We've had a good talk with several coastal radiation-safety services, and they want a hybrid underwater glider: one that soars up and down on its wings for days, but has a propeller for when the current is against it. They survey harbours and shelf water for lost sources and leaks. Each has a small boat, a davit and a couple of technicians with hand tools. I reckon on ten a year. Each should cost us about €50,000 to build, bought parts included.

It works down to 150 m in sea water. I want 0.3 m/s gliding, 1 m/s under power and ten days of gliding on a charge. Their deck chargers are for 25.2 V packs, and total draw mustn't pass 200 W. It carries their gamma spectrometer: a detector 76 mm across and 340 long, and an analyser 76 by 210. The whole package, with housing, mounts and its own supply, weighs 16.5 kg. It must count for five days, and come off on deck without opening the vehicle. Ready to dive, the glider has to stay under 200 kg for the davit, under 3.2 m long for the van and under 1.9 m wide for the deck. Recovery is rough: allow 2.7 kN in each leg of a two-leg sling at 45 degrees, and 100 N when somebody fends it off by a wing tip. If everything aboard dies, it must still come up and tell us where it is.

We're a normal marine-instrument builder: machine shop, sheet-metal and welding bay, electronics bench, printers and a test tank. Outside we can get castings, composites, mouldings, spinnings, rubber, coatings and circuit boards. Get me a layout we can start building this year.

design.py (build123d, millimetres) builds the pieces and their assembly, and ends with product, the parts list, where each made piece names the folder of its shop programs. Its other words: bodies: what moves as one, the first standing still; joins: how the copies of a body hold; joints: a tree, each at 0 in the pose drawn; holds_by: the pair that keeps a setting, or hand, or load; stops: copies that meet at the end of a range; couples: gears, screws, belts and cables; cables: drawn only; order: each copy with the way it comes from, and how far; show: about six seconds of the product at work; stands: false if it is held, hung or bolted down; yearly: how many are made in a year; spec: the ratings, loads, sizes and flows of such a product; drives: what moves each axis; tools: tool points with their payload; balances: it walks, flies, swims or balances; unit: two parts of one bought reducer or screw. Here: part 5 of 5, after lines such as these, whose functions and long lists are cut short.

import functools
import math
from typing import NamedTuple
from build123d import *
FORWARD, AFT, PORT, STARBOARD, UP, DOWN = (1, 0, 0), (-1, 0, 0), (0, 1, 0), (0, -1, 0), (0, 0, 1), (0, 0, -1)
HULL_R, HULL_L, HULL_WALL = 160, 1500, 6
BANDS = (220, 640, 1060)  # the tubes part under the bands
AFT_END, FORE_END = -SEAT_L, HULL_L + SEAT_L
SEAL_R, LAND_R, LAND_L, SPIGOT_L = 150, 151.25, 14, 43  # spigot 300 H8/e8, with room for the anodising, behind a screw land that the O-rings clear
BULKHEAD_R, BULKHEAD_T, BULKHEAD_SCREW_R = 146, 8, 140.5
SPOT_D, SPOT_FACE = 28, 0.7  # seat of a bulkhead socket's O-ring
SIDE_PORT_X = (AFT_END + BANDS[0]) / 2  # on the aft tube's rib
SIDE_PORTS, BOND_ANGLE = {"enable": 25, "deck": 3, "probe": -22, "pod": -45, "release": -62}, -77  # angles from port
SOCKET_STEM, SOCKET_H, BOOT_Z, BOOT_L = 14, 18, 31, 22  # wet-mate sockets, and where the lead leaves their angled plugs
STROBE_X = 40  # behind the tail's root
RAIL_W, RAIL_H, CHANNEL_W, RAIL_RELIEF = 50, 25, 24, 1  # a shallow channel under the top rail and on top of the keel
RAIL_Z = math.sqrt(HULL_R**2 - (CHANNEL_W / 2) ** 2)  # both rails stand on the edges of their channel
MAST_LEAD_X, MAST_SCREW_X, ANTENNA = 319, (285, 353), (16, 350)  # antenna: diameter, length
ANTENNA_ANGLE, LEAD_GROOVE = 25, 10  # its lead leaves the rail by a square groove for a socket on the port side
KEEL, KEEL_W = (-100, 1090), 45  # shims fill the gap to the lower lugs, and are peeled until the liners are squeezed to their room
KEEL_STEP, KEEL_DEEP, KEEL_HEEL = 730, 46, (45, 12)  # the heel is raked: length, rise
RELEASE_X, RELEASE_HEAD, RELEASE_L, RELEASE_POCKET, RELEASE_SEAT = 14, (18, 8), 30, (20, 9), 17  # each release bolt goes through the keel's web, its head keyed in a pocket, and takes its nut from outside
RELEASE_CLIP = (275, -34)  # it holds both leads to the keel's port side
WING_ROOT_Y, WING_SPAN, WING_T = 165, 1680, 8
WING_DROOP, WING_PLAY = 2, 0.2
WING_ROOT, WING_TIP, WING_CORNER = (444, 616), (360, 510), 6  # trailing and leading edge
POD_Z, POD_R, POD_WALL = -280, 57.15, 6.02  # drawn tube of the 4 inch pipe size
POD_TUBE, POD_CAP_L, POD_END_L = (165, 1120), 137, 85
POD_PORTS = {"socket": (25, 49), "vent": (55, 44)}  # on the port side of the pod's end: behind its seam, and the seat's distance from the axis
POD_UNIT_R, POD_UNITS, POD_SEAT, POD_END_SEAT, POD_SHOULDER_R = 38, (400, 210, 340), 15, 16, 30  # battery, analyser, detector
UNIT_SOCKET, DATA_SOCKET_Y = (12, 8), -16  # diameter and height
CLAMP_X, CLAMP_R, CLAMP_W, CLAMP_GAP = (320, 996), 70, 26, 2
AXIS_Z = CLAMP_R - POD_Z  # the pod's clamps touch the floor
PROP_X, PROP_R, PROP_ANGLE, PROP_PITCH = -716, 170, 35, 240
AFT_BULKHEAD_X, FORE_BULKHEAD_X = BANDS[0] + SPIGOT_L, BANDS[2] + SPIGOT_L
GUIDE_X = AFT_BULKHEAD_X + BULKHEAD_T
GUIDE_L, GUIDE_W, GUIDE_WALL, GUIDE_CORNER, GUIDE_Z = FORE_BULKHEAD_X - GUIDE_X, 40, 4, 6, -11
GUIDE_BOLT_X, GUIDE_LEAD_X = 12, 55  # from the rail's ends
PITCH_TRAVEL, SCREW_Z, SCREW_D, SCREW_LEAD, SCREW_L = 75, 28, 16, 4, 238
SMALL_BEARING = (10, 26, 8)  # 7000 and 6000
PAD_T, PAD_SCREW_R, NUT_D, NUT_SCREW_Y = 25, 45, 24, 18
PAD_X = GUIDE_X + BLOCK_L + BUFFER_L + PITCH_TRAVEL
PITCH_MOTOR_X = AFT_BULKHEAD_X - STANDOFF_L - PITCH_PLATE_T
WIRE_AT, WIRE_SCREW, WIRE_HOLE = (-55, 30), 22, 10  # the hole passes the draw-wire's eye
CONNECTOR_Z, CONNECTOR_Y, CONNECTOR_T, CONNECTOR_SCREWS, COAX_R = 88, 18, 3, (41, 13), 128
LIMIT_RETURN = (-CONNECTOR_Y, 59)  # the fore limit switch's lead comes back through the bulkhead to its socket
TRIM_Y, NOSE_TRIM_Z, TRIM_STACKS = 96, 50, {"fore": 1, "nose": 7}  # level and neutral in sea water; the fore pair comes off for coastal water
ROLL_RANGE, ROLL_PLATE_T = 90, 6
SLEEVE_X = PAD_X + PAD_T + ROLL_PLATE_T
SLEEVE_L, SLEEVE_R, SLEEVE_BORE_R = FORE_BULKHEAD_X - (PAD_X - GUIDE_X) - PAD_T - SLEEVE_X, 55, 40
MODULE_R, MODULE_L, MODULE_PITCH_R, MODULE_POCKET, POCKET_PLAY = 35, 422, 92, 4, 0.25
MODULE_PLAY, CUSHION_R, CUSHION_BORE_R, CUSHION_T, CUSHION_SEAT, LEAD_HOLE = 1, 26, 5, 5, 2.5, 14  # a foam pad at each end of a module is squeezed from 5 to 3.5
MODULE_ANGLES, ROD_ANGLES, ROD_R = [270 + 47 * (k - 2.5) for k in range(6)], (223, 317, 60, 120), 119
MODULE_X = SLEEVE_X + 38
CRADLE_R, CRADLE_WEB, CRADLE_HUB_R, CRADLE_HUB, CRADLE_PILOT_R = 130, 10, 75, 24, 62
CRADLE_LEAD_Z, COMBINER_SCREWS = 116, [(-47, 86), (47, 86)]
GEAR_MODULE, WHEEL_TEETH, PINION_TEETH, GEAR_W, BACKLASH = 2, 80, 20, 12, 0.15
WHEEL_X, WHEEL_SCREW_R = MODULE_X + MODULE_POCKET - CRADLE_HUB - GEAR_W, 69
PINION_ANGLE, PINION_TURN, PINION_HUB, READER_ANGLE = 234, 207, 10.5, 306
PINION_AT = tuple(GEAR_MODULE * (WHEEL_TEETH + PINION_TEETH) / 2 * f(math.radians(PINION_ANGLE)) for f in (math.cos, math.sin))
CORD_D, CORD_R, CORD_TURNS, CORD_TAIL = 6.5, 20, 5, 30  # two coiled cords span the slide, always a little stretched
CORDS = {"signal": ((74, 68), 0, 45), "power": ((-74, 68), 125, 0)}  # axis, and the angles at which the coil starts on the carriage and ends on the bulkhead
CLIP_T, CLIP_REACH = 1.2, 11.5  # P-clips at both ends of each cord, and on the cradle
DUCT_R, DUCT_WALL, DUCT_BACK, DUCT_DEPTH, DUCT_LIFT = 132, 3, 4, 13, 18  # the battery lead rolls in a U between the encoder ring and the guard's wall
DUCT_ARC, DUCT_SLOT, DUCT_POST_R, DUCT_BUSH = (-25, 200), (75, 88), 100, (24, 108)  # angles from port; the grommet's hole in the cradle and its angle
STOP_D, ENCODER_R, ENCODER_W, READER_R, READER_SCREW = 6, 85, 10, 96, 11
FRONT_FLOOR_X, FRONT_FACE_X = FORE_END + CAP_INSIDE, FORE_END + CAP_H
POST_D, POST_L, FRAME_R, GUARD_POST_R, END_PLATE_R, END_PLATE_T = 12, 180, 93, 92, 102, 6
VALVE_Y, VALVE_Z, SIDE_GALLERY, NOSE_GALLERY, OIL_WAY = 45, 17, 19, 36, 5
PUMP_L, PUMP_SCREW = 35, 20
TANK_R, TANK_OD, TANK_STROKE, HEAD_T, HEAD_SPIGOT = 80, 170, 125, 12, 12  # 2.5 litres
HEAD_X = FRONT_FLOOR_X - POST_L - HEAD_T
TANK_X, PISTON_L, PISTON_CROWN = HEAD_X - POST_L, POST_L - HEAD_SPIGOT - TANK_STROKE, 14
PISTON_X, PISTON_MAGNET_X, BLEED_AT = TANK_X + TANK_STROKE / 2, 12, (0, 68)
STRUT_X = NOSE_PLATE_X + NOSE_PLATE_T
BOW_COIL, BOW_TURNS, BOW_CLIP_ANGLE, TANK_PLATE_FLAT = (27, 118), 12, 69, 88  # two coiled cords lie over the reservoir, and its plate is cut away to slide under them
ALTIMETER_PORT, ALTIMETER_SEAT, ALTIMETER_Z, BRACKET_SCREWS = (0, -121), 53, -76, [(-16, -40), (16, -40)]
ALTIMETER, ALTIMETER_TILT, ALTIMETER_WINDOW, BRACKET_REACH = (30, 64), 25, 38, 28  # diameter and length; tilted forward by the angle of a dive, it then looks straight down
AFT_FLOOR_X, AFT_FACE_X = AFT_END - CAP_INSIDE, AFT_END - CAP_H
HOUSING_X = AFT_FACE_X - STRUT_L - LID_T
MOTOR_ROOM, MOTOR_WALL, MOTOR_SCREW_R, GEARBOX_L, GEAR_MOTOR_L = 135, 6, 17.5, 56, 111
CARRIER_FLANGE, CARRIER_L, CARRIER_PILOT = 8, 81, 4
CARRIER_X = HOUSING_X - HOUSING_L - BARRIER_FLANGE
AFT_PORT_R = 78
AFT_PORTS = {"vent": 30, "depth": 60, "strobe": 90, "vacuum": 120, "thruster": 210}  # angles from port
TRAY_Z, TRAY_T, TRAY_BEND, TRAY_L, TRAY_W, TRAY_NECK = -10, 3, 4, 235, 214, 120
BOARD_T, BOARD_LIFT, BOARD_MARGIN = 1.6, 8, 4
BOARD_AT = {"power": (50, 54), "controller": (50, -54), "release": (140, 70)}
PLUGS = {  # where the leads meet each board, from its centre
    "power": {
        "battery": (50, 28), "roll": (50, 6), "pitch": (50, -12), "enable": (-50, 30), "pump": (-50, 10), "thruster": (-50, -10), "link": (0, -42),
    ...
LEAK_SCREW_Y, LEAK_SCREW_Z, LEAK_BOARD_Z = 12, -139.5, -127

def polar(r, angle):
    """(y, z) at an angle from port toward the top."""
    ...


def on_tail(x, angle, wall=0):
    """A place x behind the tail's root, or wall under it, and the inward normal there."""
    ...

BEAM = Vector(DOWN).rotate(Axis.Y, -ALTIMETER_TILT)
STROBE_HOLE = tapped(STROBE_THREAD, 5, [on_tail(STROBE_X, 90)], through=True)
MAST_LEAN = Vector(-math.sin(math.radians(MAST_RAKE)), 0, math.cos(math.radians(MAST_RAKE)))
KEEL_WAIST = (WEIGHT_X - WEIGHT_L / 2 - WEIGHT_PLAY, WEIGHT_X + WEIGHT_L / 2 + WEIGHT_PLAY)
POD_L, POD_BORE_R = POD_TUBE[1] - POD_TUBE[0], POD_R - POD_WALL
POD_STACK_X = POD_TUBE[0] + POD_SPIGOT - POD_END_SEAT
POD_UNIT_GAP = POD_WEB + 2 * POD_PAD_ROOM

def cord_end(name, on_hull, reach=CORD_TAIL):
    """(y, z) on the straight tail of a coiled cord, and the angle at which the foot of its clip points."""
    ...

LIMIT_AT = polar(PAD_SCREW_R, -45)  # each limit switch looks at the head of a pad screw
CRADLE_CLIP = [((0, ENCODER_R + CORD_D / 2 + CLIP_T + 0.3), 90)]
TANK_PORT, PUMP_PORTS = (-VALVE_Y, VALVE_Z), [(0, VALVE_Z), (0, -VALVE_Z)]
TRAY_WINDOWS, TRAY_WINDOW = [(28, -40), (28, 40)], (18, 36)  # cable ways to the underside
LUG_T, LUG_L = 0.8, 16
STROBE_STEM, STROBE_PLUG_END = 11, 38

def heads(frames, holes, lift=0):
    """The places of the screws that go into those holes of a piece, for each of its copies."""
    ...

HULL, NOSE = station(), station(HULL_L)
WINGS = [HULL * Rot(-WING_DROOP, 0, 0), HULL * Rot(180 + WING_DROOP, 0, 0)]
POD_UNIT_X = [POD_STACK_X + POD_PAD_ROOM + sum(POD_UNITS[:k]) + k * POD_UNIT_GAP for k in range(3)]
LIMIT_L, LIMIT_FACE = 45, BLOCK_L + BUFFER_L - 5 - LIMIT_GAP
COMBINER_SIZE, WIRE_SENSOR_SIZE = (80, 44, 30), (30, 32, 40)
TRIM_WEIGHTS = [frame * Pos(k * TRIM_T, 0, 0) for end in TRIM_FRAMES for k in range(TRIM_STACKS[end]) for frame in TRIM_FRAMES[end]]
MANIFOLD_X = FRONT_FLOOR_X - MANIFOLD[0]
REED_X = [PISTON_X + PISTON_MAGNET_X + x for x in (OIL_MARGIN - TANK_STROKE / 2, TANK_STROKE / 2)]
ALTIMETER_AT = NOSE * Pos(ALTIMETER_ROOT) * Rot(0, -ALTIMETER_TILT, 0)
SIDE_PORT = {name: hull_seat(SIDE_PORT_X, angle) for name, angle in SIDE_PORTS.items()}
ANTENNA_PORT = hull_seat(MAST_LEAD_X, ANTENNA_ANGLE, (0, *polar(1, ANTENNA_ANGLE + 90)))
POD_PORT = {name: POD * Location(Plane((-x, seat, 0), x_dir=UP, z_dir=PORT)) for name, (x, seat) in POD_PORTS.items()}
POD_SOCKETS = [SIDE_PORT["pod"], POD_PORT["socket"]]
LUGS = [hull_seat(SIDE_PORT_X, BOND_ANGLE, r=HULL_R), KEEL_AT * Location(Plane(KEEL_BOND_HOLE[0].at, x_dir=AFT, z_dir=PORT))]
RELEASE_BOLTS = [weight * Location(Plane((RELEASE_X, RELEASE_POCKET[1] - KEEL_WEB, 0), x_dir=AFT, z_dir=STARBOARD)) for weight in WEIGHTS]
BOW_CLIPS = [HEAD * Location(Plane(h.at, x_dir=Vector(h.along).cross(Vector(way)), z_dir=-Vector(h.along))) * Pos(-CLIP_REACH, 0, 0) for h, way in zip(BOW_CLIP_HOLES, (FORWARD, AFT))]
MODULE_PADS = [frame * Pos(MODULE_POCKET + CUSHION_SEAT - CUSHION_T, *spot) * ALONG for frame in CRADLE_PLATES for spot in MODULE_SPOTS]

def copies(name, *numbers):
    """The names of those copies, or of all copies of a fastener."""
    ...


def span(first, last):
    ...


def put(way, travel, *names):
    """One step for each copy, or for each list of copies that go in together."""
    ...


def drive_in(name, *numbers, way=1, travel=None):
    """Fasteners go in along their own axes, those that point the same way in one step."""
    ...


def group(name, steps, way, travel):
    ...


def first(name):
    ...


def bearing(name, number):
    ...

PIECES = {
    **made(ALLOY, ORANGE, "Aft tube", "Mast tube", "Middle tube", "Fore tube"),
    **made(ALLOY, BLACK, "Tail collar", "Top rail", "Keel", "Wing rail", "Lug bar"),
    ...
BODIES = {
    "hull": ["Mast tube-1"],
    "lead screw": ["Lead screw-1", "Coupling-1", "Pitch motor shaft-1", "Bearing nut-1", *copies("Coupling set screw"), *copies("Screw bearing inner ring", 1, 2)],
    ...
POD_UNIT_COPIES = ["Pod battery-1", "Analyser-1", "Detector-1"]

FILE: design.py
JOINS = [
    *([f"Band liner-{2 * k + edge}", half, "glue"] for k, half in enumerate(copies("Wing band", *span(1, 4)) + copies("Front band", 1, 2)) for edge in (1, 2)),
    *([f"Module pad-{k + 1}", f"Cradle plate-{k // 6 + 1}", "glue"] for k in range(len(MODULE_PADS))),
    *([f"Pod pad-{2 * k + end}", unit, "glue"] for k, unit in enumerate(POD_UNIT_COPIES) for end in (1, 2)),
    *([f"Pod liner-{k}", seat, "glue"] for k, seat in enumerate(2 * ["Aft pod mouth-1", "Pod tube-1", "Pod tube-1", "Fore pod mouth-1"], 1)),
    *([dowel, "Keel-1", "press"] for dowel in copies("Weight dowel") + copies("Pod peg")),
    *([pin, "Roll motor plate-1", "press"] for pin in copies("Stop pin")),
    *([pin, "Propeller hub-1", "press"] for pin in copies("Blade pin")),
    *([pin, "Propeller shaft-1", "press"] for pin in copies("Drive pin") + copies("Propeller pin")),
    *([f"Reed switch-{k}", "Frame post-5", "clamp"] for k in (1, 2)),
    *([strap, liner, "clamp"] for strap, liner in zip(copies("Pod strap", 1, 2), copies("Pod liner", 6, 7))),
    *([mouth, "Pod tube-1", "weld"] for mouth in ("Aft pod mouth-1", "Fore pod mouth-1")),
    *([ring, "Sleeve-1", "press"] for ring in copies("Roll bearing inner ring", 1, 2)),
    ["Wheel pin-1", "Roll wheel-1", "press"],
    ["Antenna-1", "Mast-1", "glue"],
    ["Encoder ring-1", "Cradle plate-1", "glue"],
    ["Outer magnet-1", "Outer magnet hub-1", "glue"],
    ["Inner magnet-1", "Inner magnet hub-1", "glue"],
    ["Magnet can-1", "Inner magnet-1", "glue"],
]


def seal_rings(*numbers, way=FORWARD):
    return put(way, 60, copies("Hull O-ring", *numbers))


def ring_steps(k):
    return first(f"Joining ring-{k}") + seal_rings(4 * k - 3, 4 * k - 2, way=AFT) + seal_rings(4 * k - 1, 4 * k)


def connector_steps(k):
    plate_steps = first(f"Connector plate-{k}") + put(AFT, 25, [f"Power socket-{k}", f"Signal socket-{k}"]) + put(FORWARD, 20, copies("Socket nut", k, k + 2))
    return group(f"connector plate {k}", plate_steps, FORWARD, 30) + drive_in("Connector plate screw", *span(4 * k - 3, 4 * k))


def plug_steps(k, travel):
    return put(FORWARD, travel, [f"Power plug-{k}", f"Signal plug-{k}"])


def block_steps(k, way):
    return first(f"Rail block-{k}") + put(way, 30, copies("Buffer", 2 * k - 1, 2 * k)) + put(way, 50, f"Limit switch-{k}") + put(way, 40, f"Limit switch nut-{k}")


def screw_on(at, *names):
    """Sockets, plugs and valves go on along the axis of their port."""
    return put(Plane(at).z_dir, 30, *names)


def leak_steps(k, way):
    posts = span(11 + 2 * k, 12 + 2 * k)
    return put(way, 20, copies("Board standoff", *posts), f"Leak board-{k}") + drive_in("Board screw", *posts)


FORE_WEIGHTS = 2 * TRIM_STACKS["fore"]
FORE_TRIM_STEPS = put(FORWARD, 60, *(copies("Trim weight", k, k + 1) for k in range(1, FORE_WEIGHTS, 2))) + drive_in("Trim screw")
NOSE_TRIM_STEPS = put(FORWARD, 260, *copies("Trim weight", *span(FORE_WEIGHTS + 1, len(TRIM_WEIGHTS)))) + drive_in("Nose trim screw")
PITCH_STEPS = (
    block_steps(1, FORWARD) + put(AFT, 30, bearing("Screw bearing", 2), bearing("Screw bearing", 1)) + put(FORWARD, 80, "Lead screw-1") + put(AFT, 30, "Bearing nut-1")
    + put(AFT, 40, "Aft bulkhead-1") + drive_in("Block screw", 1, 2, 3) + put(AFT, 30, "Coupling-1", copies("Motor standoff", 1, 2, 3))
    + group("pitch motor", first("Pitch motor plate-1") + put(AFT, 30, ["Pitch motor-1", "Pitch motor shaft-1"]) + drive_in("Pitch motor screw"), AFT, 40)
    + drive_in("Pitch plate screw") + drive_in("Coupling set screw") + put(AFT, 20, "Draw-wire sensor-1") + drive_in("Sensor screw", 1, 2)
    + put(FORWARD, 260, "Guide rail-1") + drive_in("Cross bolt", 1) + connector_steps(1) + plug_steps(1, 40) + put(FORWARD, 15, copies("Cable clip", 3, 4)) + drive_in("Clip screw", 3, 4)
)
CARRIAGE_STEPS = (
    first("Sleeve-1") + put(AFT, 50, bearing("Roll bearing", 1))
    + group("aft cradle plate", first("Cradle plate-1") + put(FORWARD, 12, copies("Module pad", *span(1, 6))) + put(AFT, 30, "Cradle grommet-1", "Encoder ring-1", "Cable clip-5") + drive_in("Clip screw", 5) + put(AFT, 30, "Roll wheel-1") + drive_in("Wheel screw") + drive_in("Wheel pin"), AFT, 60)
    + put(FORWARD, 40, copies("Cradle rod", *span(1, 4))) + drive_in("Rod screw", *span(1, 4)) + put(FORWARD, 460, copies("Battery module", 1, 3, 5), copies("Battery module", 2, 4, 6)) + put(FORWARD, 50, bearing("Roll bearing", 2))
    + group("fore cradle plate", first("Cradle plate-2") + put(FORWARD, 15, "Cable gland-1") + put(AFT, 20, copies("Module pad", *span(7, 12)), "Battery combiner-1") + drive_in("Combiner screw"), FORWARD, 80) + drive_in("Rod screw", *span(5, 8))
    + group("roll drive", (
        first("Roll motor plate-1") + put(AFT, 30, ["Roll motor-1", "Roll motor shaft-1"]) + drive_in("Roll motor screw") + put(FORWARD, 30, "Roll pinion-1") + drive_in("Pinion set screw")
        + drive_in("Stop pin") + put(FORWARD, 20, "Encoder reader-1") + drive_in("Reader screw") + put(AFT, 15, copies("Cable clip", 1, 2)) + drive_in("Clip screw", 1, 2)
        + put(FORWARD, 20, copies("Lead guard standoff", 1, 2, 3), "Lead guard-1") + drive_in("Lead guard screw")
    ), AFT, 50)
    + put(AFT, 40, "Slide pad-1") + drive_in("Aft pad screw") + put(AFT, 40, "Lead nut-1") + drive_in("Lead nut screw") + put(FORWARD, 20, "Slide pad-2") + drive_in("Fore pad screw")
)
MANIFOLD_STEPS = (
    first("Manifold-1") + put(PORT, 20, copies("Gallery plug", 1, 2)) + put(STARBOARD, 20, copies("Gallery plug", 3, 4)) + put(UP, 20, copies("Gallery plug", 5, 6))
    + put(AFT, 40, "Check valve-1", "Relief valve-1", "Return valve-1", "Oil filter-1", "Oil tube-1") + put(FORWARD, 10, "Manifold O-ring-1") + put(AFT, 10, copies("Manifold O-ring", 2, 3))
)
HEAD_STEPS = first("Reservoir head-1") + put(AFT, 20, "Reservoir O-ring-1") + put(FORWARD, 20, "Tube fitting-1", "Gallery plug-7") + put(UP, 20, copies("Cable clip", 6, 7)) + drive_in("Clip screw", 6, 7)
PISTON_STEPS = first("Piston-1") + put(FORWARD, 20, "Reservoir O-ring-2") + [{"put": ["Piston magnet-1"], "in_place": "wound"}]
TANK_PLATE_STEPS = first("Reservoir plate-1") + put(AFT, 20, "Draw-wire sensor-2") + drive_in("Sensor screw", 3, 4)  # its wire is drawn out and screwed to the piston before it goes on
NOSE_PLATE_STEPS = (
    first("Nose plate-1") + put(FORWARD, 20, "Nose strut-1") + drive_in("Nose strut screw")
    + put(FORWARD, 20, "Altimeter bracket-1", "Anode-4") + drive_in("Bracket screw") + drive_in("Anode screw", 4)
)
BOW_STEPS = (
    first("Front cap-1") + seal_rings(15, 16, way=AFT) + put(FORWARD, 40, "Penetrator-3") + leak_steps(2, AFT)
    + group("manifold", MANIFOLD_STEPS, AFT, 100) + drive_in("Manifold screw") + put(AFT, 100, ["Pump-1", "Pump rotor-1"]) + drive_in("Pump screw")
    + drive_in("Cap stud", *span(1, 4)) + put(AFT, 100, copies("Frame post", *span(1, 4))) + group("reservoir head", HEAD_STEPS, AFT, 40) + drive_in("Head stud")
    + put(AFT, 30, copies("Frame post", *span(5, 8))) + put(AFT, 170, "Reed switch-2", "Reed switch-1") + put(AFT, 200, "Reservoir barrel-1") + group("piston", PISTON_STEPS, AFT, 120)
    + drive_in("Piston wire anchor") + group("reservoir plate", TANK_PLATE_STEPS, AFT, 20) + drive_in("End plate screw")
    + put(FORWARD, 20, "Bladder-1") + put(FORWARD, 130, "Bladder ring-1") + drive_in("Bladder ring screw") + drive_in("Guard stud") + put(FORWARD, 30, copies("Frame post", *span(9, 12)))
    + put(FORWARD, 200, "Bladder guard-1") + group("nose plate", NOSE_PLATE_STEPS, FORWARD, 30) + drive_in("Nose plate screw") + put(BEAM, 30, "Altimeter-1") + put(-BEAM, 12, "Altimeter nut-1")
)
TRAY_STEPS = (
    first("Tray-1") + put(UP, 20, copies("Tray grommet", 1, 2), copies("Board standoff", *span(1, 12)), ["Power board-1", "Controller board-1", "Release board-1"], ["Modem-1", "Compass-1"]) + drive_in("Board screw", *span(1, 12)) + drive_in("Module screw", *span(1, 4))
)
WET_END_STEPS = (
    first("Propeller shaft-1") + put(FORWARD, 60, bearing("Shaft bearing", 1)) + put(AFT, 140, "Bearing carrier-1") + put(AFT, 70, bearing("Shaft bearing", 2))
    + group("inner rotor", first("Inner magnet hub-1") + put(FORWARD, 35, "Can O-ring-1", "Inner magnet-1", "Magnet can-1"), FORWARD, 50) + drive_in("Drive pin") + drive_in("Propeller pin")
)
THRUSTER_STEPS = (
    first("Thruster housing-1") + put(FORWARD, 165, ["Thruster motor-1", "Thruster motor shaft-1"]) + drive_in("Thruster motor screw")
    + group("outer rotor", first("Outer magnet hub-1") + put(AFT, 30, "Outer magnet-1"), AFT, 80) + put(AFT, 60, "Hub washer-1", "Hub screw-1")
    + group("barrier", first("Pressure barrier-1") + put(FORWARD, 50, "Thruster O-ring-2"), AFT, 60) + group("wet end", WET_END_STEPS, AFT, 60) + drive_in("Carrier screw")
    + group("lid", first("Thruster lid-1") + put(AFT, 15, "Thruster O-ring-1") + put(FORWARD, 30, "Penetrator-2"), FORWARD, 20) + drive_in("Lid screw")
)

STERN_STEPS = (
    first("Aft cap-1") + seal_rings(13, 14) + put(AFT, 45, "Penetrator-1", "Strobe socket-1", "Vent valve-1", "Vacuum plug-1", "Depth sensor-1", "Anode-3") + drive_in("Anode screw", 3)
    + leak_steps(1, FORWARD) + group("tray", TRAY_STEPS, FORWARD, 110) + drive_in("Tray screw")
    + put(DOWN, 50, ["Reserve battery-1", *copies("Motor driver", 1, 2)]) + drive_in("Module screw", *span(5, 10))
    + drive_in("Cap stud", *span(5, 8)) + put(AFT, 30, copies("Thruster strut", *span(1, 4))) + group("thruster", THRUSTER_STEPS, AFT, 40) + drive_in("Strut screw")
)
NOSE_STEPS = first("Nose fairing-1") + put(FORWARD, 20, "Nose tip-1") + drive_in("Tip screw")
COLLAR_STEPS = first("Tail collar-1") + put(Plane(heads(HULL, STROBE_HOLE)[0]).z_dir, 15, "Strobe-1") + drive_in("Strobe nut")
SIDE_FITTINGS = {"enable": "Enable socket-1", "deck": "Deck socket-1", "probe": "Water probe-1", "pod": "Pod socket-1", "release": "Release socket-1"}
AFT_TUBE_STEPS = first("Aft tube-1") + [step for name, copy in SIDE_FITTINGS.items() for step in screw_on(SIDE_PORT[name], copy)]
PLUG_STEPS = (
    screw_on(ANTENNA_PORT, "Antenna plug-1") + screw_on(POD_PORT["socket"], "Pod plug-2")
    + [step for name in ("pod", "release", "deck", "enable") for step in screw_on(SIDE_PORT[name], f"{name.title()} plug-1")]
)
TAIL_STEPS = (
    first("Tail cone-1") + put(FORWARD, 310, "Tail frame-1") + drive_in("Frame screw")
    + put(PORT, 30, "Fin-1") + put(STARBOARD, 30, "Fin-2") + drive_in("Fin screw")
)
PROPELLER_STEPS = first("Propeller hub-1") + put((0, *polar(1, PROP_ANGLE)), 30, "Blade-1") + put((0, *polar(-1, PROP_ANGLE)), 30, "Blade-2") + drive_in("Blade pin", way=-1)
TOP_RAIL_STEPS = (
    first("Top rail-1") + put(UP, 25, copies("Lifting eye", 1, 2)) + drive_in("Blanking screw")
    + put(UP, 20, "Mast-1") + drive_in("Mast screw") + put(-MAST_LEAN, ANTENNA[1] + 50, "Antenna-1")
)
KEEL_STEPS = (
    first("Keel-1") + drive_in("Weight dowel") + drive_in("Pod peg", way=-1)
    + put(PORT, 15, "Anode-1") + put(STARBOARD, 15, "Anode-2") + drive_in("Anode screw", 1, 2)
    + put(DOWN, 15, "Pod hanger-1", copies("Pod saddle", 1, 2)) + drive_in("Saddle washer") + drive_in("Saddle screw") + drive_in("Hanger screw")
)
POD_END_STEPS = first("Pod end-1") + put(FORWARD, 30, copies("Pod O-ring", 1, 2)) + put(PORT, 30, "Pod socket-2", "Vent valve-2") + put(AFT, 15, "Anode-5") + drive_in("Anode screw", 5)
POD_UNIT_STEPS = [
    group(f"pod unit {k + 1}", first(unit) + put(AFT, 20, f"Pod pad-{2 * k + 1}") + put(FORWARD, 20, f"Pod pad-{2 * k + 2}"), FORWARD, 40) for k, unit in enumerate(POD_UNIT_COPIES)
]
POD_STACK_STEPS = (  # each unit is plugged to the last on the bench, before they are pushed together
    POD_END_STEPS + POD_UNIT_STEPS[0] + put(FORWARD, 40, "Pod spacer-1") + POD_UNIT_STEPS[1] + put(FORWARD, 40, "Pod spacer-2") + POD_UNIT_STEPS[2]
)
POD_STEPS = (
    first("Pod tube-1") + put(AFT, 20, "Aft pod mouth-1") + put(FORWARD, 20, "Fore pod mouth-1")
    + group("pod stack", POD_STACK_STEPS, AFT, POD_L + POD_CAP_L) + drive_in("Pod screw", *span(1, 4))
    + group("pod cap", first("Pod cap-1") + put(AFT, 30, copies("Pod O-ring", 3, 4)), FORWARD, 180) + drive_in("Pod screw", *span(5, 8))
    + put(UP, 70, copies("Pod liner", *span(1, 4))) + put(DOWN, 70, copies("Pod liner", *span(5, 8)))
)
STRAP_STEPS = put(DOWN, 70, copies("Pod strap", 1, 2)) + [step for name in ("Strap washer", "Strap screw", "Strap nut") for step in drive_in(name, travel=CLAMP_R)]
WEIGHT_STEPS = put(STARBOARD, 60, "Release bolt-1") + put(PORT, 60, "Release bolt-2") + [
    step for k, (inward, outward) in enumerate(((STARBOARD, PORT), (PORT, STARBOARD)), 1)
    for step in group(f"drop weight {k}", first(f"Drop weight-{k}") + put(inward, 30, copies("Weight spring", 2 * k - 1, 2 * k)), outward, 120)
] + drive_in("Release washer") + drive_in("Release nut") + put(PORT, 20, "Cable clip-8") + drive_in("Clip screw", 8)
BAND_STEPS = [
    step for k, half in enumerate(copies("Wing band", *span(1, 4)) + copies("Front band", 1, 2))
    for step in group(f"half band {k + 1}", first(half) + put((PORT, STARBOARD)[1 - k % 2], 140, copies("Band liner", 2 * k + 1, 2 * k + 2)), (PORT, STARBOARD)[k % 2], 150)
]
SHIM_STEPS = [{"put": copies("Band shim", k, k + 2, k + 4), "path": [[0, 0, -30], [0, side * 100, 0]]} for k, side in ((1, 1), (2, -1))]  # in over the pod, and up behind the lugs
WING_STEPS = [
    step for k, way in enumerate((Plane(frame).y_dir for frame in WINGS), 1)
    for step in put(way, 20, f"Wing rail-{k}") + drive_in("Wing rail screw", *span(4 * k - 3, 4 * k)) + put(way, 30, f"Wing-{k}")
]
ORDER = (
    ring_steps(1) + group("pitch unit", PITCH_STEPS, FORWARD, 120) + drive_in("Bulkhead screw", *span(1, 6))
    + group("carriage", CARRIAGE_STEPS, FORWARD, GUIDE_L) + drive_in("Pitch wire anchor") + group("fore block", block_steps(2, AFT), FORWARD, 80) + drive_in("Cross bolt", 2) + put(UP, 15, "Grommet-1")
    + group("mast tube", first("Mast tube-1") + screw_on(ANTENNA_PORT, "Antenna socket-1") + drive_in("Penetrator nut"), FORWARD, 900) + drive_in("Hull screw", *span(13, 24))
    + group("second ring", ring_steps(2), FORWARD, 520) + drive_in("Hull screw", *span(25, 36))
    + put(FORWARD, 480, "Middle tube-1") + drive_in("Hull screw", *span(37, 48))
    + group("third ring", ring_steps(3), FORWARD, 100) + drive_in("Hull screw", *span(49, 60))
    + put(FORWARD, 20, "Fore bulkhead-1") + drive_in("Bulkhead screw", *span(7, 12)) + drive_in("Block screw", 4, 5, 6) + connector_steps(2) + FORE_TRIM_STEPS
    + put(FORWARD, 120, "Fore tube-1") + drive_in("Hull screw", *span(61, 72)) + plug_steps(2, 420) + group("bow", BOW_STEPS, FORWARD, 400) + drive_in("Cap screw", *span(13, 24))
    + group("aft tube", AFT_TUBE_STEPS, AFT, 60) + drive_in("Hull screw", *span(1, 12)) + group("stern", STERN_STEPS, AFT, 210) + drive_in("Cap screw", *span(1, 12))
    + NOSE_TRIM_STEPS + group("nose", NOSE_STEPS, FORWARD, 550) + drive_in("Fairing screw", *span(1, 6)) + put(FORWARD, 30, "Nose eye-1")
    + group("collar", COLLAR_STEPS, AFT, 760) + drive_in("Fairing screw", *span(7, 12)) + put(AFT, 30, "Strobe plug-1") + group("tail", TAIL_STEPS, AFT, 590) + drive_in("Cone screw")
    + group("propeller", PROPELLER_STEPS, AFT, 70) + drive_in("Propeller washer") + drive_in("Propeller nut")
    + group("top rail", TOP_RAIL_STEPS, UP, 40) + group("keel", KEEL_STEPS + group("pod", POD_STEPS, DOWN, 70) + STRAP_STEPS, DOWN, 30)
    + BAND_STEPS + SHIM_STEPS + put(PORT, 60, copies("Lug bar", 1, 2, 5, 6, 9, 10)) + put(STARBOARD, 60, copies("Lug bar", 3, 4, 7, 8, 11, 12)) + drive_in("Band screw")
    + WING_STEPS + drive_in("Wing bolt") + drive_in("Wing nut")
    + screw_on(LUGS[0], "Bonding lug-1") + screw_on(LUGS[1], "Bonding lug-2") + drive_in("Bonding screw")
    + WEIGHT_STEPS + PLUG_STEPS
)


def axis_point(x, y=0, z=0):
    return [x, y, AXIS_Z + z]


def stop(body, at, way):
    return [body, [round(v, 2) for v in axis_point(*at)], [round(v, 4) for v in Vector(way).normalized()]]


def run(d, *corners, body="hull"):
    """Points and directions of a cable laid through those corners, its bends 3.6 diameters in radius."""
    points = [Vector(p) for p in corners]
    ways = [(b - a).normalized() for a, b in zip(points, points[1:])]
    stops = [(points[0], ways[0])]
    for corner, before, after in zip(points[1:], ways, ways[1:]):
        back = 3.6 * d * math.tan(math.radians(before.get_angle(after)) / 2)
        stops += [(corner - before * back, before), (corner + after * back, after)]
    return [stop(body, at, way) for at, way in stops + [(points[-1], ways[-1])]]


def cable(d, *corners, body="hull", finish="black rubber"):
    return {"d": d, "finish": finish, "through": run(d, *corners, body=body)}


def loop(d, *runs, finish="black rubber"):
    """A wire that spans from a run on one body to a run on another."""
    return {"d": d, "finish": finish, "through": [stop for body, *corners in runs for stop in run(d, *corners, body=body)]}


def up_from(board_name, plug_name, height):
    """The first two corners of a lead that rises from its plug on a board."""
    x, y = (a + b for a, b in zip(BOARD_AT[board_name], PLUGS[board_name][plug_name]))
    return [(x, y, TRAY_Z + BOARD_LIFT + BOARD_T), (x, y, height)]


def down_to(board_name, plug_name, height):
    return up_from(board_name, plug_name, height)[::-1]


def port(name, x):
    return (x, *polar(AFT_PORT_R, AFT_PORTS[name]))


def window(y, *heights):
    return [(AFT_FLOOR_X + TRAY_WINDOWS[0][0], y, z) for z in heights]


def along_rail(y, socket_y):
    """Under the cross bolts, through the guide rail and up to the back of a socket on the fore bulkhead."""
    riser, low = FORE_BULKHEAD_X - GUIDE_LEAD_X, GUIDE_Z - 8
    return [(185, y, low), (riser, y, low), (riser, y, CONNECTOR_Z), (FORE_BULKHEAD_X + SOCKET_BACK, socket_y, CONNECTOR_Z)]


def from_side(name, r=122):
    """The first two corners of the tails of a socket in the aft tube."""
    return [(SIDE_PORT_X, *polar(radius, SIDE_PORTS[name])) for radius in (STEM_R, r)]


def from_part(at, *spots):
    """Corners in the coordinates of a plug or lug."""
    return [tuple((at * Pos(spot)).position - Vector(0, 0, AXIS_Z)) for spot in spots]


def from_boot(at, reach):
    return from_part(at, (BOOT_L, 0, BOOT_Z), (BOOT_L + reach, 0, BOOT_Z))


def bend(body, x, centre, r, angles):
    """Points on an arc across the hull."""
    onward = math.copysign(90, angles[-1] - angles[0])
    return [stop(body, (x, *map(sum, zip(centre, polar(r, angle)))), (0, *polar(1, angle + onward))) for angle in angles]


def coiled(name):
    """A cord from its clip on the carriage, through its coil and the clip on the bulkhead, to its plug."""
    axis, start, end = CORDS[name]
    sweep, side, reach = end - start + 360 * CORD_TURNS, math.copysign(1, axis[0]), HULL_CLIP_X - CLIP_X
    count, stops = math.ceil(sweep / 90), []
    for k in range(count + 1):
        angle, slope = start + sweep * k / count, reach / math.radians(sweep) / CORD_R * (0 < k < count)
        stops.append(stop("carriage" if k < count / 2 else "hull", (CLIP_X + reach * k / count, *map(sum, zip(axis, polar(CORD_R, angle)))), (slope, *polar(1, angle + 90))))
    tail, turn = [(HULL_CLIP_X, *cord_end(name, True, k * CORD_TAIL)[0]) for k in (1, 2)], AFT_BULKHEAD_X + PLUG_END + 28
    return stops + run(CORD_D, *tail, (turn, side * 54, 126), (turn, side * CONNECTOR_Y, CONNECTOR_Z), (AFT_BULKHEAD_X + PLUG_END, side * CONNECTOR_Y, CONNECTOR_Z))


def bow_cord(side):
    """From its plug on the fore bulkhead through its coil and the clip on the reservoir's head; side 1 is port."""
    plug, clip = (CONNECTOR_Y, CONNECTOR_Z), BOW_CLIP_SPOT
    touch = lambda spot, way: math.degrees(math.atan2(spot[1] - BOW_COIL[1], spot[0] - BOW_COIL[0]) + way * math.acos(CORD_R / math.dist(spot, BOW_COIL)))
    start, sweep = touch(plug, 1), touch(clip, -1) - touch(plug, 1) + 360 * BOW_TURNS
    aft, fore, count = FORE_BULKHEAD_X + PLUG_END + 24, HEAD_X - 26, math.ceil(sweep / 90)
    at = lambda x, spot: (x, side * spot[0], spot[1])
    on_coil = lambda k: at(aft + (fore - aft) * k / count, tuple(map(sum, zip(BOW_COIL, polar(CORD_R, start + sweep * k / count)))))
    turns = [stop("hull", on_coil(k), at((fore - aft) / math.radians(sweep), polar(CORD_R, start + sweep * k / count + 90))) for k in range(1, count)]
    return run(CORD_D, at(FORE_BULKHEAD_X + PLUG_END, plug), at(aft, plug), on_coil(0))[:-1] + turns + run(CORD_D, on_coil(count), at(fore, clip), at(SPLICE_X, clip))[1:]


def release_lead(k):
    """From the release plug through the keel's clip, and under the web to the head of a bolt."""
    (x, y, z), apart = from_part(RELEASE_BOLTS[k], (0, RELEASE_HEAD[0], RELEASE_HEAD[1] / 2))[0], (-1.6, 1.6)[k]
    low, turn, clip = -RAIL_Z - KEEL_DEEP - 9 + apart, KEEL_WAIST[0] - 2, (KEEL_W / 2 + CLIP_H, RELEASE_CLIP[1] - RAIL_Z + apart)
    return cable(3, *from_boot(SIDE_PORT["release"], 30), (BANDS[0] - 25, 45, clip[1]), (RELEASE_CLIP[0] - 25, *clip), (RELEASE_CLIP[0] + 20, *clip), (turn, 34, low + 6), (turn, y, low), (x, y, low), (x, y, z))


def battery_lead():
    """From the combiner through the aft cradle plate, round the U in the guard, and out of its slot to the coil."""
    inner, outer, bight, corner = ENCODER_R + CORD_D / 2 + 0.25, DUCT_R - CORD_D / 2 - 0.5, 29, polar(DUCT_POST_R, DUCT_BUSH[1] + 3.8)
    return (
        run(CORD_D, (COMBINER_X - COMBINER_SIZE[2], 0, 100), (820, 0, 100), (760, *corner), (DUCT_X - 4, *corner), (DUCT_X, *CRADLE_CLIP[0][0]), body="cradle")
        + bend("cradle", DUCT_X, (0, 0), inner, (75, 52, bight))
        + bend("carriage", DUCT_X, polar((inner + outer) / 2, bight), (outer - inner) / 2, (bight + 270, bight + 360)) + bend("carriage", DUCT_X, (0, 0), outer, (45, 60))
        + run(CORD_D, (DUCT_X, *polar(outer, 70)), (DUCT_X, *polar(outer, 78)), (CLIP_X, *polar(outer - 2, 93)), *((CLIP_X, *cord_end("power", False, k * CORD_TAIL)[0]) for k in (1.8, 1)), body="carriage")
        + coiled("power")
    )


SOCKET_BACK, PLUG_END, STEM_R = BULKHEAD_T - 7.5, BULKHEAD_T + 40, HULL_R - SPOT_FACE - SOCKET_STEM
AFT_POWER, AFT_SIGNAL = ((AFT_BULKHEAD_X + SOCKET_BACK, y, CONNECTOR_Z) for y in (-CONNECTOR_Y, CONNECTOR_Y))
AFT_TRUNK = [AFT_SIGNAL, (243, CONNECTOR_Y, CONNECTOR_Z), (215, CONNECTOR_Y, 64)]
MODULE_END, COMBINER_X = MODULE_X + MODULE_L - MODULE_PLAY, MODULE_X + MODULE_L - MODULE_POCKET
ROLL_LEAD_X, LEAK_Z = PAD_X + PAD_T - 16.5, LEAK_BOARD_Z + PLUGS["leak"]["signal"][1]
CLIP_H = CLIP_T + CORD_D / 2
BOW_CLIP_SPOT, SPLICE_X = from_part(BOW_CLIPS[0], (0, 0, CLIP_H))[0][1:], HEAD_X + HEAD_T + 8  # the bow's leads branch from the signal cord ahead of its clip
BOW_TRUNK = [(x, -BOW_CLIP_SPOT[0], BOW_CLIP_SPOT[1]) for x in (SPLICE_X, SPLICE_X + 18)]
CLIP_X, HULL_CLIP_X, DUCT_X = PAD_X + PAD_T - CLIP_H, GUIDE_X + CLIP_H, MODULE_X + MODULE_POCKET - CRADLE_WEB - CLIP_H
SIGNAL_TAIL = [(CLIP_X, *cord_end("signal", False, reach)[0]) for reach in (115, 90, CORD_TAIL)]  # motor and encoder join the cord at the second of these
LEAK_REACH, POD_LEAD_R = SPIGOT_L + BOARD_LIFT + BOARD_T, POD_UNIT_R + 3


def module_lead(k):
    """From the end of a battery module round the cradle's hub to the combiner."""
    angle, side = MODULE_ANGLES[k], 1 if k > 2 else -1
    top, y, z = 90 + 360 * (side > 0), side * 1.5, CRADLE_LEAD_Z + 3 * (k % 3 - 1)
    turns = [angle + (top - angle) * step / 5 for step in range(1, 5)]
    face = MODULE_END + 42 + 3.5 * (k % 3)
    return cable(3, (MODULE_END, *polar(MODULE_PITCH_R, angle)), (face, *polar(MODULE_PITCH_R, angle)), *((face, *polar(104, a)) for a in turns), (face, y, z), (COMBINER_X - 15, y, z), (COMBINER_X - 15, y, 108 - 8), body="cradle", finish="red rubber")


# Rails. 25.2 V, 10 A: six modules > fused combiner > battery lead > power board. The enable plug is a magnet on two sealed reed contacts.
#   One holds the relay in: with the plug off, wet or dry, every drive is cut. The other arms the release board, which is off with the rest.
#   Charging, 25.2 V 6 A: deck socket > power board, and from there by an ideal-diode switch (3 milliohm, 0.1 W) to the combiner, by a fuse to the pod battery's charger,
#   and by a 16.5 V regulator to the reserve battery, which the switched rail also keeps topped up.
#   12 V, 1 A and 5 V, 2 A: converters on the power board, by the link to the controller.   14.4 V, 3 A: reserve battery > release board > burn wires, strobe and modem, each by its own fuse.
#   14.4 V, 0.2 A: pod battery > analyser and detector, on only while the controller holds the pod lead's on wire high. The RS-485 pair runs past the battery to the analyser.
# Thruster and pump, 4 A each: a brushless driver each, fed by its own 6.3 A fuse on the power board, set by the controller, which holds the two together to 6 A; phases and Hall wires share one cable.
# Pitch and roll motors, 2.5 A stalled if nothing held them: an H-bridge each on the power board, which limits its motor to 0.7 A.   Return valve, 0.35 A: a switch on the controller, by the bow harness.
# Inputs of the controller: roll encoder, pitch draw-wire, aft limit switch, depth sensor, probe, aft leak board, compass, modem, pod and the deck socket's data pair by their own leads;
#   fore limit switch, piston draw-wire, reed switches, fore leak board and altimeter by the bow harness; the reserve battery's volts by the release board's lead.
# Burn wires, 1 A each, and strobe: switched in their plus leads on the release board, so that all their wet leads lie at the hull's potential until it fires.
#   It then raises the modem's alarm line too, and the modem sends its position with no main battery and no controller.
# Pod, release bolts, strobe and antenna each unplug at a socket in the hull.
# Each coil in the bow holds 1500 of cord: the bow draws out 650, its engine 280 clear of the tube, and an arm reaches in past it to the plugs.
# Leads to the tray are 300 longer than drawn, so that the aft cap comes off before they are unplugged, and those between the pod's units 100 longer, coiled in the spacers
CABLES = [
    cable(7, AFT_POWER, (225, -CONNECTOR_Y, CONNECTOR_Z), *down_to("power", "battery", CONNECTOR_Z), finish="red rubber"),
    cable(4, *AFT_TRUNK, *down_to("power", "roll", 64)),
    cable(3, *AFT_TRUNK, *down_to("controller", "encoder", 64)),
    cable(4, (PITCH_MOTOR_X - 16.5, 94.4, SCREW_Z), (PITCH_MOTOR_X - 16.5, 118, SCREW_Z), (170, 118, 40), *down_to("power", "pitch", 44)),
    cable(3, (AFT_BULKHEAD_X - WIRE_SENSOR_SIZE[2], *WIRE_AT), (190, *WIRE_AT), *down_to("controller", "slide", 34)),
    cable(3, (GUIDE_X + LIMIT_FACE - LIMIT_L, *LIMIT_AT), (180, *LIMIT_AT), (180, -20, 22), *down_to("controller", "limit", 26)),
    cable(7, (80, 77, -26), (125, 77, -26), (160, 4, GUIDE_Z - 8), *along_rail(4, CONNECTOR_Y)[1:], finish="red rubber"),
    cable(7, *up_from("controller", "bow", 55), (185, -40, 55), *along_rail(-4, -CONNECTOR_Y), finish="grey rubber"),
    cable(5, *up_from("power", "pump", 30), *window(50, 30, -27), (20, 66, -27), finish="red rubber"),
    cable(5, *up_from("power", "thruster", 50), *window(-50, 50, -27), (20, -66, -27), finish="red rubber"),
    cable(3, *up_from("controller", "drivers", 36), *window(43, 36, -23), (20, 60, -23)),
    cable(3, *up_from("controller", "drivers", 20), *window(-43, 20, -23), (20, -60, -23)),
    cable(6, (20, -88, -26), (-10, -88, -26), port("thruster", -45), port("thruster", -180), (-240, -64, 0), (-305, 0, 0), (HOUSING_X - MOTOR_ROOM + GEAR_MOTOR_L, 0, 0)),
    cable(3, *from_side("enable"), *down_to("power", "enable", 52)),
    cable(3, *from_side("enable"), *down_to("release", "enable", 52)),
    cable(4, *from_side("deck", 124), (SIDE_PORT_X, 124, 38), *down_to("power", "deck", 38), finish="red rubber"),
    cable(3, *from_side("deck", 128), (SIDE_PORT_X - 8, 124, 44), *down_to("controller", "deck", 44)),
    cable(4, *up_from("release", "strobe", AFT_PORT_R), port("strobe", -20), port("strobe", AFT_FACE_X + SOCKET_STEM)),
    cable(4, port("strobe", AFT_FACE_X - STROBE_PLUG_END), port("strobe", -142), (-142, 0, 125), (-80, 0, 147), on_tail(STROBE_X, 90, STROBE_STEM + 1.4)[0]),
    cable(4, *from_side("release"), (189, 82, -60), (189, 82, 26), *down_to("release", "wire", 26)),
    *(release_lead(k) for k in range(len(RELEASE_BOLTS))),
    cable(3, *from_side("pod"), *window(-37, -95, 28), *down_to("controller", "pod", 28)),
    cable(3, *from_side("pod"), *window(39, -75, 24), *down_to("power", "pod", 24), finish="red rubber"),
    cable(5, *from_boot(POD_SOCKETS[0], 20), *from_boot(POD_SOCKETS[1], 30)[::-1]),
    cable(4, *from_part(POD_PORT["socket"], (0, 0, -SOCKET_STEM), (0, 0, -POD_PORTS["socket"][1])), (POD_UNIT_X[0] - UNIT_SOCKET[1], 0, POD_Z)),
    cable(
        4, *from_part(POD_PORT["socket"], (0, 0, -SOCKET_STEM), (0, 0, -POD_PORTS["socket"][1] - 5)), (POD_STACK_X - 10, -POD_LEAD_R, POD_Z), (POD_UNIT_X[1] - POD_UNIT_GAP + 10, -POD_LEAD_R, POD_Z),
        *((POD_UNIT_X[1] - UNIT_SOCKET[1] - x, DATA_SOCKET_Y, POD_Z) for x in (10, 0)), finish="grey rubber",
    ),
    cable(2.5, *from_part(LUGS[0], (LUG_L, 0, 2.4), (LUG_L + 14, 0, 2.4)), *from_part(LUGS[1], (LUG_L + 14, 0, 2.4), (LUG_L, 0, 2.4))),
    *(cable(4, (x - POD_UNIT_GAP + UNIT_SOCKET[1], 0, POD_Z), (x - UNIT_SOCKET[1], 0, POD_Z)) for x in POD_UNIT_X[1:]),
    cable(3, port("depth", AFT_FACE_X + 34), port("depth", -30), *down_to("controller", "depth", 45)),
    cable(3, *from_side("probe"), (70, 70, -72), *window(-26, -72, 16), *down_to("controller", "probe", 16)),
    cable(3, (AFT_END + LEAK_REACH, 0, LEAK_Z), (52, 0, LEAK_Z), (52, -31, -85), *window(-31, -85, 22), *down_to("controller", "leak", 22)),
    cable(3, (140, -55, 8), (140, -55, 24), *down_to("controller", "modem", 24)),
    cable(3, (150, -55, 8), (150, -55, 38), *down_to("release", "modem", 38), finish="red rubber"),
    cable(3, (140, 6, 4), (140, 6, 18), *down_to("controller", "compass", 18)),
    cable(4, (140, -80, 8), (140, -80, 104), (170, 70, 104), *((x, *polar(r, ANTENNA_ANGLE)) for x, r in ((215, COAX_R), (MAST_LEAD_X, COAX_R), (MAST_LEAD_X, STEM_R)))),
    cable(4, *from_boot(ANTENNA_PORT, 25), (MAST_LEAD_X, 60, RAIL_Z + 6), (MAST_LEAD_X, 0, RAIL_Z + 6), (MAST_LEAD_X, 0, RAIL_Z + RAIL_H + 7.3)),
    cable(4, (5, 20, -40), *window(27, -40, 56), *down_to("release", "reserve", 56), finish="red rubber"),
    cable(3, (5, 10, -50), *window(33, -50, 68), *down_to("power", "reserve", 68), finish="red rubber"),
    cable(1.5, *up_from("power", "link", 22), *down_to("controller", "link", 22), finish="grey rubber"),
    cable(3, *up_from("controller", "release", 30), *down_to("release", "watch", 30)),
    *(module_lead(k) for k in range(len(MODULE_ANGLES))),
    {"d": CORD_D, "finish": "red rubber", "through": battery_lead()},
    {"d": CORD_D, "finish": "black rubber", "through": run(CORD_D, *SIGNAL_TAIL[1:], body="carriage") + coiled("signal")},
    cable(4, (ROLL_LEAD_X, PINION_AT[0] + 94.4, PINION_AT[1]), (ROLL_LEAD_X, SIGNAL_TAIL[0][1], PINION_AT[1]), *SIGNAL_TAIL[:2], body="carriage"),
    cable(3, (SLEEVE_X, *polar(READER_R, READER_ANGLE)), (ROLL_LEAD_X, *polar(READER_R, READER_ANGLE)), *SIGNAL_TAIL[:2], body="carriage"),
    loop(0.8, ("hull", (AFT_BULKHEAD_X, *WIRE_AT), (GUIDE_X, *WIRE_AT)), ("carriage", (PAD_X + PAD_T - 6, *WIRE_AT), (PAD_X + PAD_T - 2.2, *WIRE_AT)), finish="steel"),
    loop(0.8, ("hull", (TANK_X - END_PLATE_T, 0, 0), (TANK_X, 0, 0)), ("piston", (PISTON_X + PISTON_L - PISTON_CROWN - 6, 0, 0), (PISTON_X + PISTON_L - PISTON_CROWN - 2.2, 0, 0)), finish="steel"),
    {"d": CORD_D, "finish": "red rubber", "through": bow_cord(1) + run(CORD_D, (SPLICE_X, *BOW_CLIP_SPOT), (HEAD_X + 50, *BOW_CLIP_SPOT), (HEAD_X + 50, *polar(22.5, BOW_CLIP_ANGLE)))[1:]},
    {"d": CORD_D, "finish": "black rubber", "through": bow_cord(-1)},
    cable(3, *BOW_TRUNK, (HEAD_X + 115, VALVE_Y, 70), (HEAD_X + 115, VALVE_Y, VALVE_Z + 14)),
    cable(3, *BOW_TRUNK, (SPLICE_X + 18, *polar(112, 150)), (TANK_X - 26, *polar(112, 150)), (TANK_X - 26, -15, 0)),
    *(cable(2.5, *BOW_TRUNK, (SPLICE_X + 18, 30, 128), (SPLICE_X + 18, *polar(120, 45)), (x, *polar(120, 45)), (x, *polar(FRAME_R + 7.5, 45))) for x in REED_X),
    cable(3, (FORE_BULKHEAD_X - LIMIT_FACE + LIMIT_L, -LIMIT_AT[0], LIMIT_AT[1]), (FORE_BULKHEAD_X + 24, -LIMIT_AT[0], LIMIT_AT[1]), (FORE_BULKHEAD_X + 24, *LIMIT_RETURN), (FORE_BULKHEAD_X - 22, *LIMIT_RETURN), *((FORE_BULKHEAD_X + x, -CONNECTOR_Y, CONNECTOR_Z) for x in (-22, SOCKET_BACK))),
    cable(3, *BOW_TRUNK, *((HEAD_X + 50, *polar(118, a)) for a in (145, 180, 225)), (HEAD_X + 60, 0, LEAK_Z), (FORE_END - LEAK_REACH, 0, LEAK_Z)),
    cable(4, *BOW_TRUNK, *((HEAD_X + 60, *polar(118, a)) for a in (145, 180, 225)), (FORE_END - 20, -40, -112), (FORE_END + 10, *ALTIMETER_PORT), (STRUT_X - 40, *ALTIMETER_PORT), (STRUT_X + 8, -35, -104), *from_part(ALTIMETER_AT, (0, -45, -20), (0, -ALTIMETER[0] / 2, -20))),
]


product = {
    "name": "Hybrid underwater glider",
    "yearly": 10,
    "pieces": PIECES,
    "bodies": BODIES,
    "joins": JOINS,
    "joints": [
        {"name": "pitch", "type": "slide", "on": "hull", "moves": "carriage", "at": axis_point(SLEEVE_X + SLEEVE_L / 2, 0, GUIDE_Z), "axis": [1, 0, 0], "range": [-PITCH_TRAVEL, PITCH_TRAVEL]},
        {"name": "pitch screw", "type": "hinge", "on": "hull", "moves": "lead screw", "at": axis_point(GUIDE_X + SMALL_BEARING[2], 0, SCREW_Z), "axis": [1, 0, 0]},
        {"name": "roll", "type": "hinge", "on": "carriage", "moves": "cradle", "at": axis_point(MODULE_X + MODULE_L / 2), "axis": [1, 0, 0], "range": [-ROLL_RANGE, ROLL_RANGE]},
        {"name": "roll pinion", "type": "hinge", "on": "carriage", "moves": "pinion", "at": axis_point(WHEEL_X, *PINION_AT), "axis": [1, 0, 0]},
        {"name": "pump", "type": "hinge", "on": "hull", "moves": "pump rotor", "at": axis_point(MANIFOLD_X - PUMP_L), "axis": [1, 0, 0]},
        {"name": "oil piston", "type": "slide", "on": "hull", "moves": "piston", "at": axis_point(PISTON_X), "axis": [1, 0, 0], "range": [-TANK_STROKE / 2, TANK_STROKE / 2], "holds_by": "load"},
        {"name": "propeller", "type": "hinge", "on": "hull", "moves": "propeller", "at": axis_point(CARRIER_X - CARRIER_L / 2), "axis": [1, 0, 0]},
    ],
    "stops": [
        {"joint": "pitch", "at": -PITCH_TRAVEL, "between": ["Slide pad-1", "Buffer-1"]},
        {"joint": "pitch", "at": PITCH_TRAVEL, "between": ["Slide pad-2", "Buffer-3"]},
        {"joint": "roll", "at": -ROLL_RANGE, "between": ["Wheel pin-1", "Stop pin-1"]},
        {"joint": "roll", "at": ROLL_RANGE, "between": ["Wheel pin-1", "Stop pin-2"]},
        {"joint": "oil piston", "at": -TANK_STROKE / 2, "between": ["Piston-1", "Reservoir plate-1"]},
        {"joint": "oil piston", "at": TANK_STROKE / 2, "between": ["Piston-1", "Reservoir head-1"]},
    ],

    "couples": [
        {"follows": "pitch screw", "drive": "pitch", "ratio": -360 / SCREW_LEAD, "between": ["Lead screw-1", "Lead nut-1"], "unit": True},
        {"follows": "roll pinion", "drive": "roll", "ratio": -WHEEL_TEETH / PINION_TEETH, "between": ["Roll pinion-1", "Roll wheel-1"]},
    ],
    "drives": [
        {"joint": "pitch", "by": ["Pitch motor-1", "Pitch motor shaft-1"], "rated": 500, "peak": 1000, "speed": 4},
        {"joint": "roll", "by": ["Roll motor-1", "Roll motor shaft-1"], "rated": 13, "peak": 20, "speed": 15},
        {"joint": "pump", "by": ["Pump-1", "Pump rotor-1"], "rated": 0.3, "peak": 0.6, "speed": 12000},
        {"joint": "propeller", "by": ["Thruster motor-1", "Thruster motor shaft-1"], "rated": 1.7, "peak": 3.4, "speed": 2250},
    ],
    "tools": [{"on": "Keel-1", "at": axis_point(sum(CLAMP_X) / 2, 0, POD_Z), "payload_kg": 16.5}],
    "balances": True,
    "stands": False,
    "cables": CABLES,
    "order": ORDER,
    "show": [
        {"move": {"pump": -720, "oil piston": -TANK_STROKE / 2, "pitch": PITCH_TRAVEL, "propeller": 360}, "seconds": 1.5},  # take oil in, nose down: dive
        {"move": {"roll": 60, "propeller": 1080}, "seconds": 1, "steady": True},  # bank into a turn
        {"move": {"pump": 1440, "oil piston": TANK_STROKE / 2, "pitch": -PITCH_TRAVEL, "roll": -60, "propeller": 2520}, "seconds": 2, "steady": True},  # pump out, nose up: climb
        {"move": {"pump": 720, "oil piston": 0, "pitch": 0, "roll": 0, "propeller": 3960}, "seconds": 1.5, "steady": True},  # level flight under power
    ],
    "spec": {
        "grams": 150000,
        "size": [None, WING_SPAN, None], "volts": 25.2, "watts": 200, "ip": 68,
        "flows": [  # from the reservoir through the pump to the check valve, and from the valves to the bladder's port
            {"of": "oil", "bar": 1, "in": axis_point(HEAD_X - HEAD_SPIGOT + 2, *TANK_PORT), "out": axis_point(MANIFOLD_X + NOSE_GALLERY, VALVE_Y / 2, -VALVE_Z), "bore": 3.5},
            {"of": "oil", "bar": 28, "in": axis_point(MANIFOLD_X + SIDE_GALLERY, VALVE_Y), "out": axis_point(FRONT_FACE_X - 4, VALVE_Y), "bore": 3.5},
        ],
        "loads": [
            *({"on": f"Lifting eye-{k}", "newtons": 2700, "way": [toward, 0, 1]} for k, toward in ((1, 1), (2, -1))),  # snatched off a wave with flooded fairings, on legs at 45 degrees
            {"on": "Wing-1", "newtons": 100, "way": [0, 0, -1], "at": axis_point(sum(WING_TIP) / 2, *polar(WING_SPAN / 2 - 20, -WING_DROOP))},  # fended off by a wing's tip
            {"in": "Manifold-1", "bar": 28},  # the relief valve's setting
        ],
    },
}
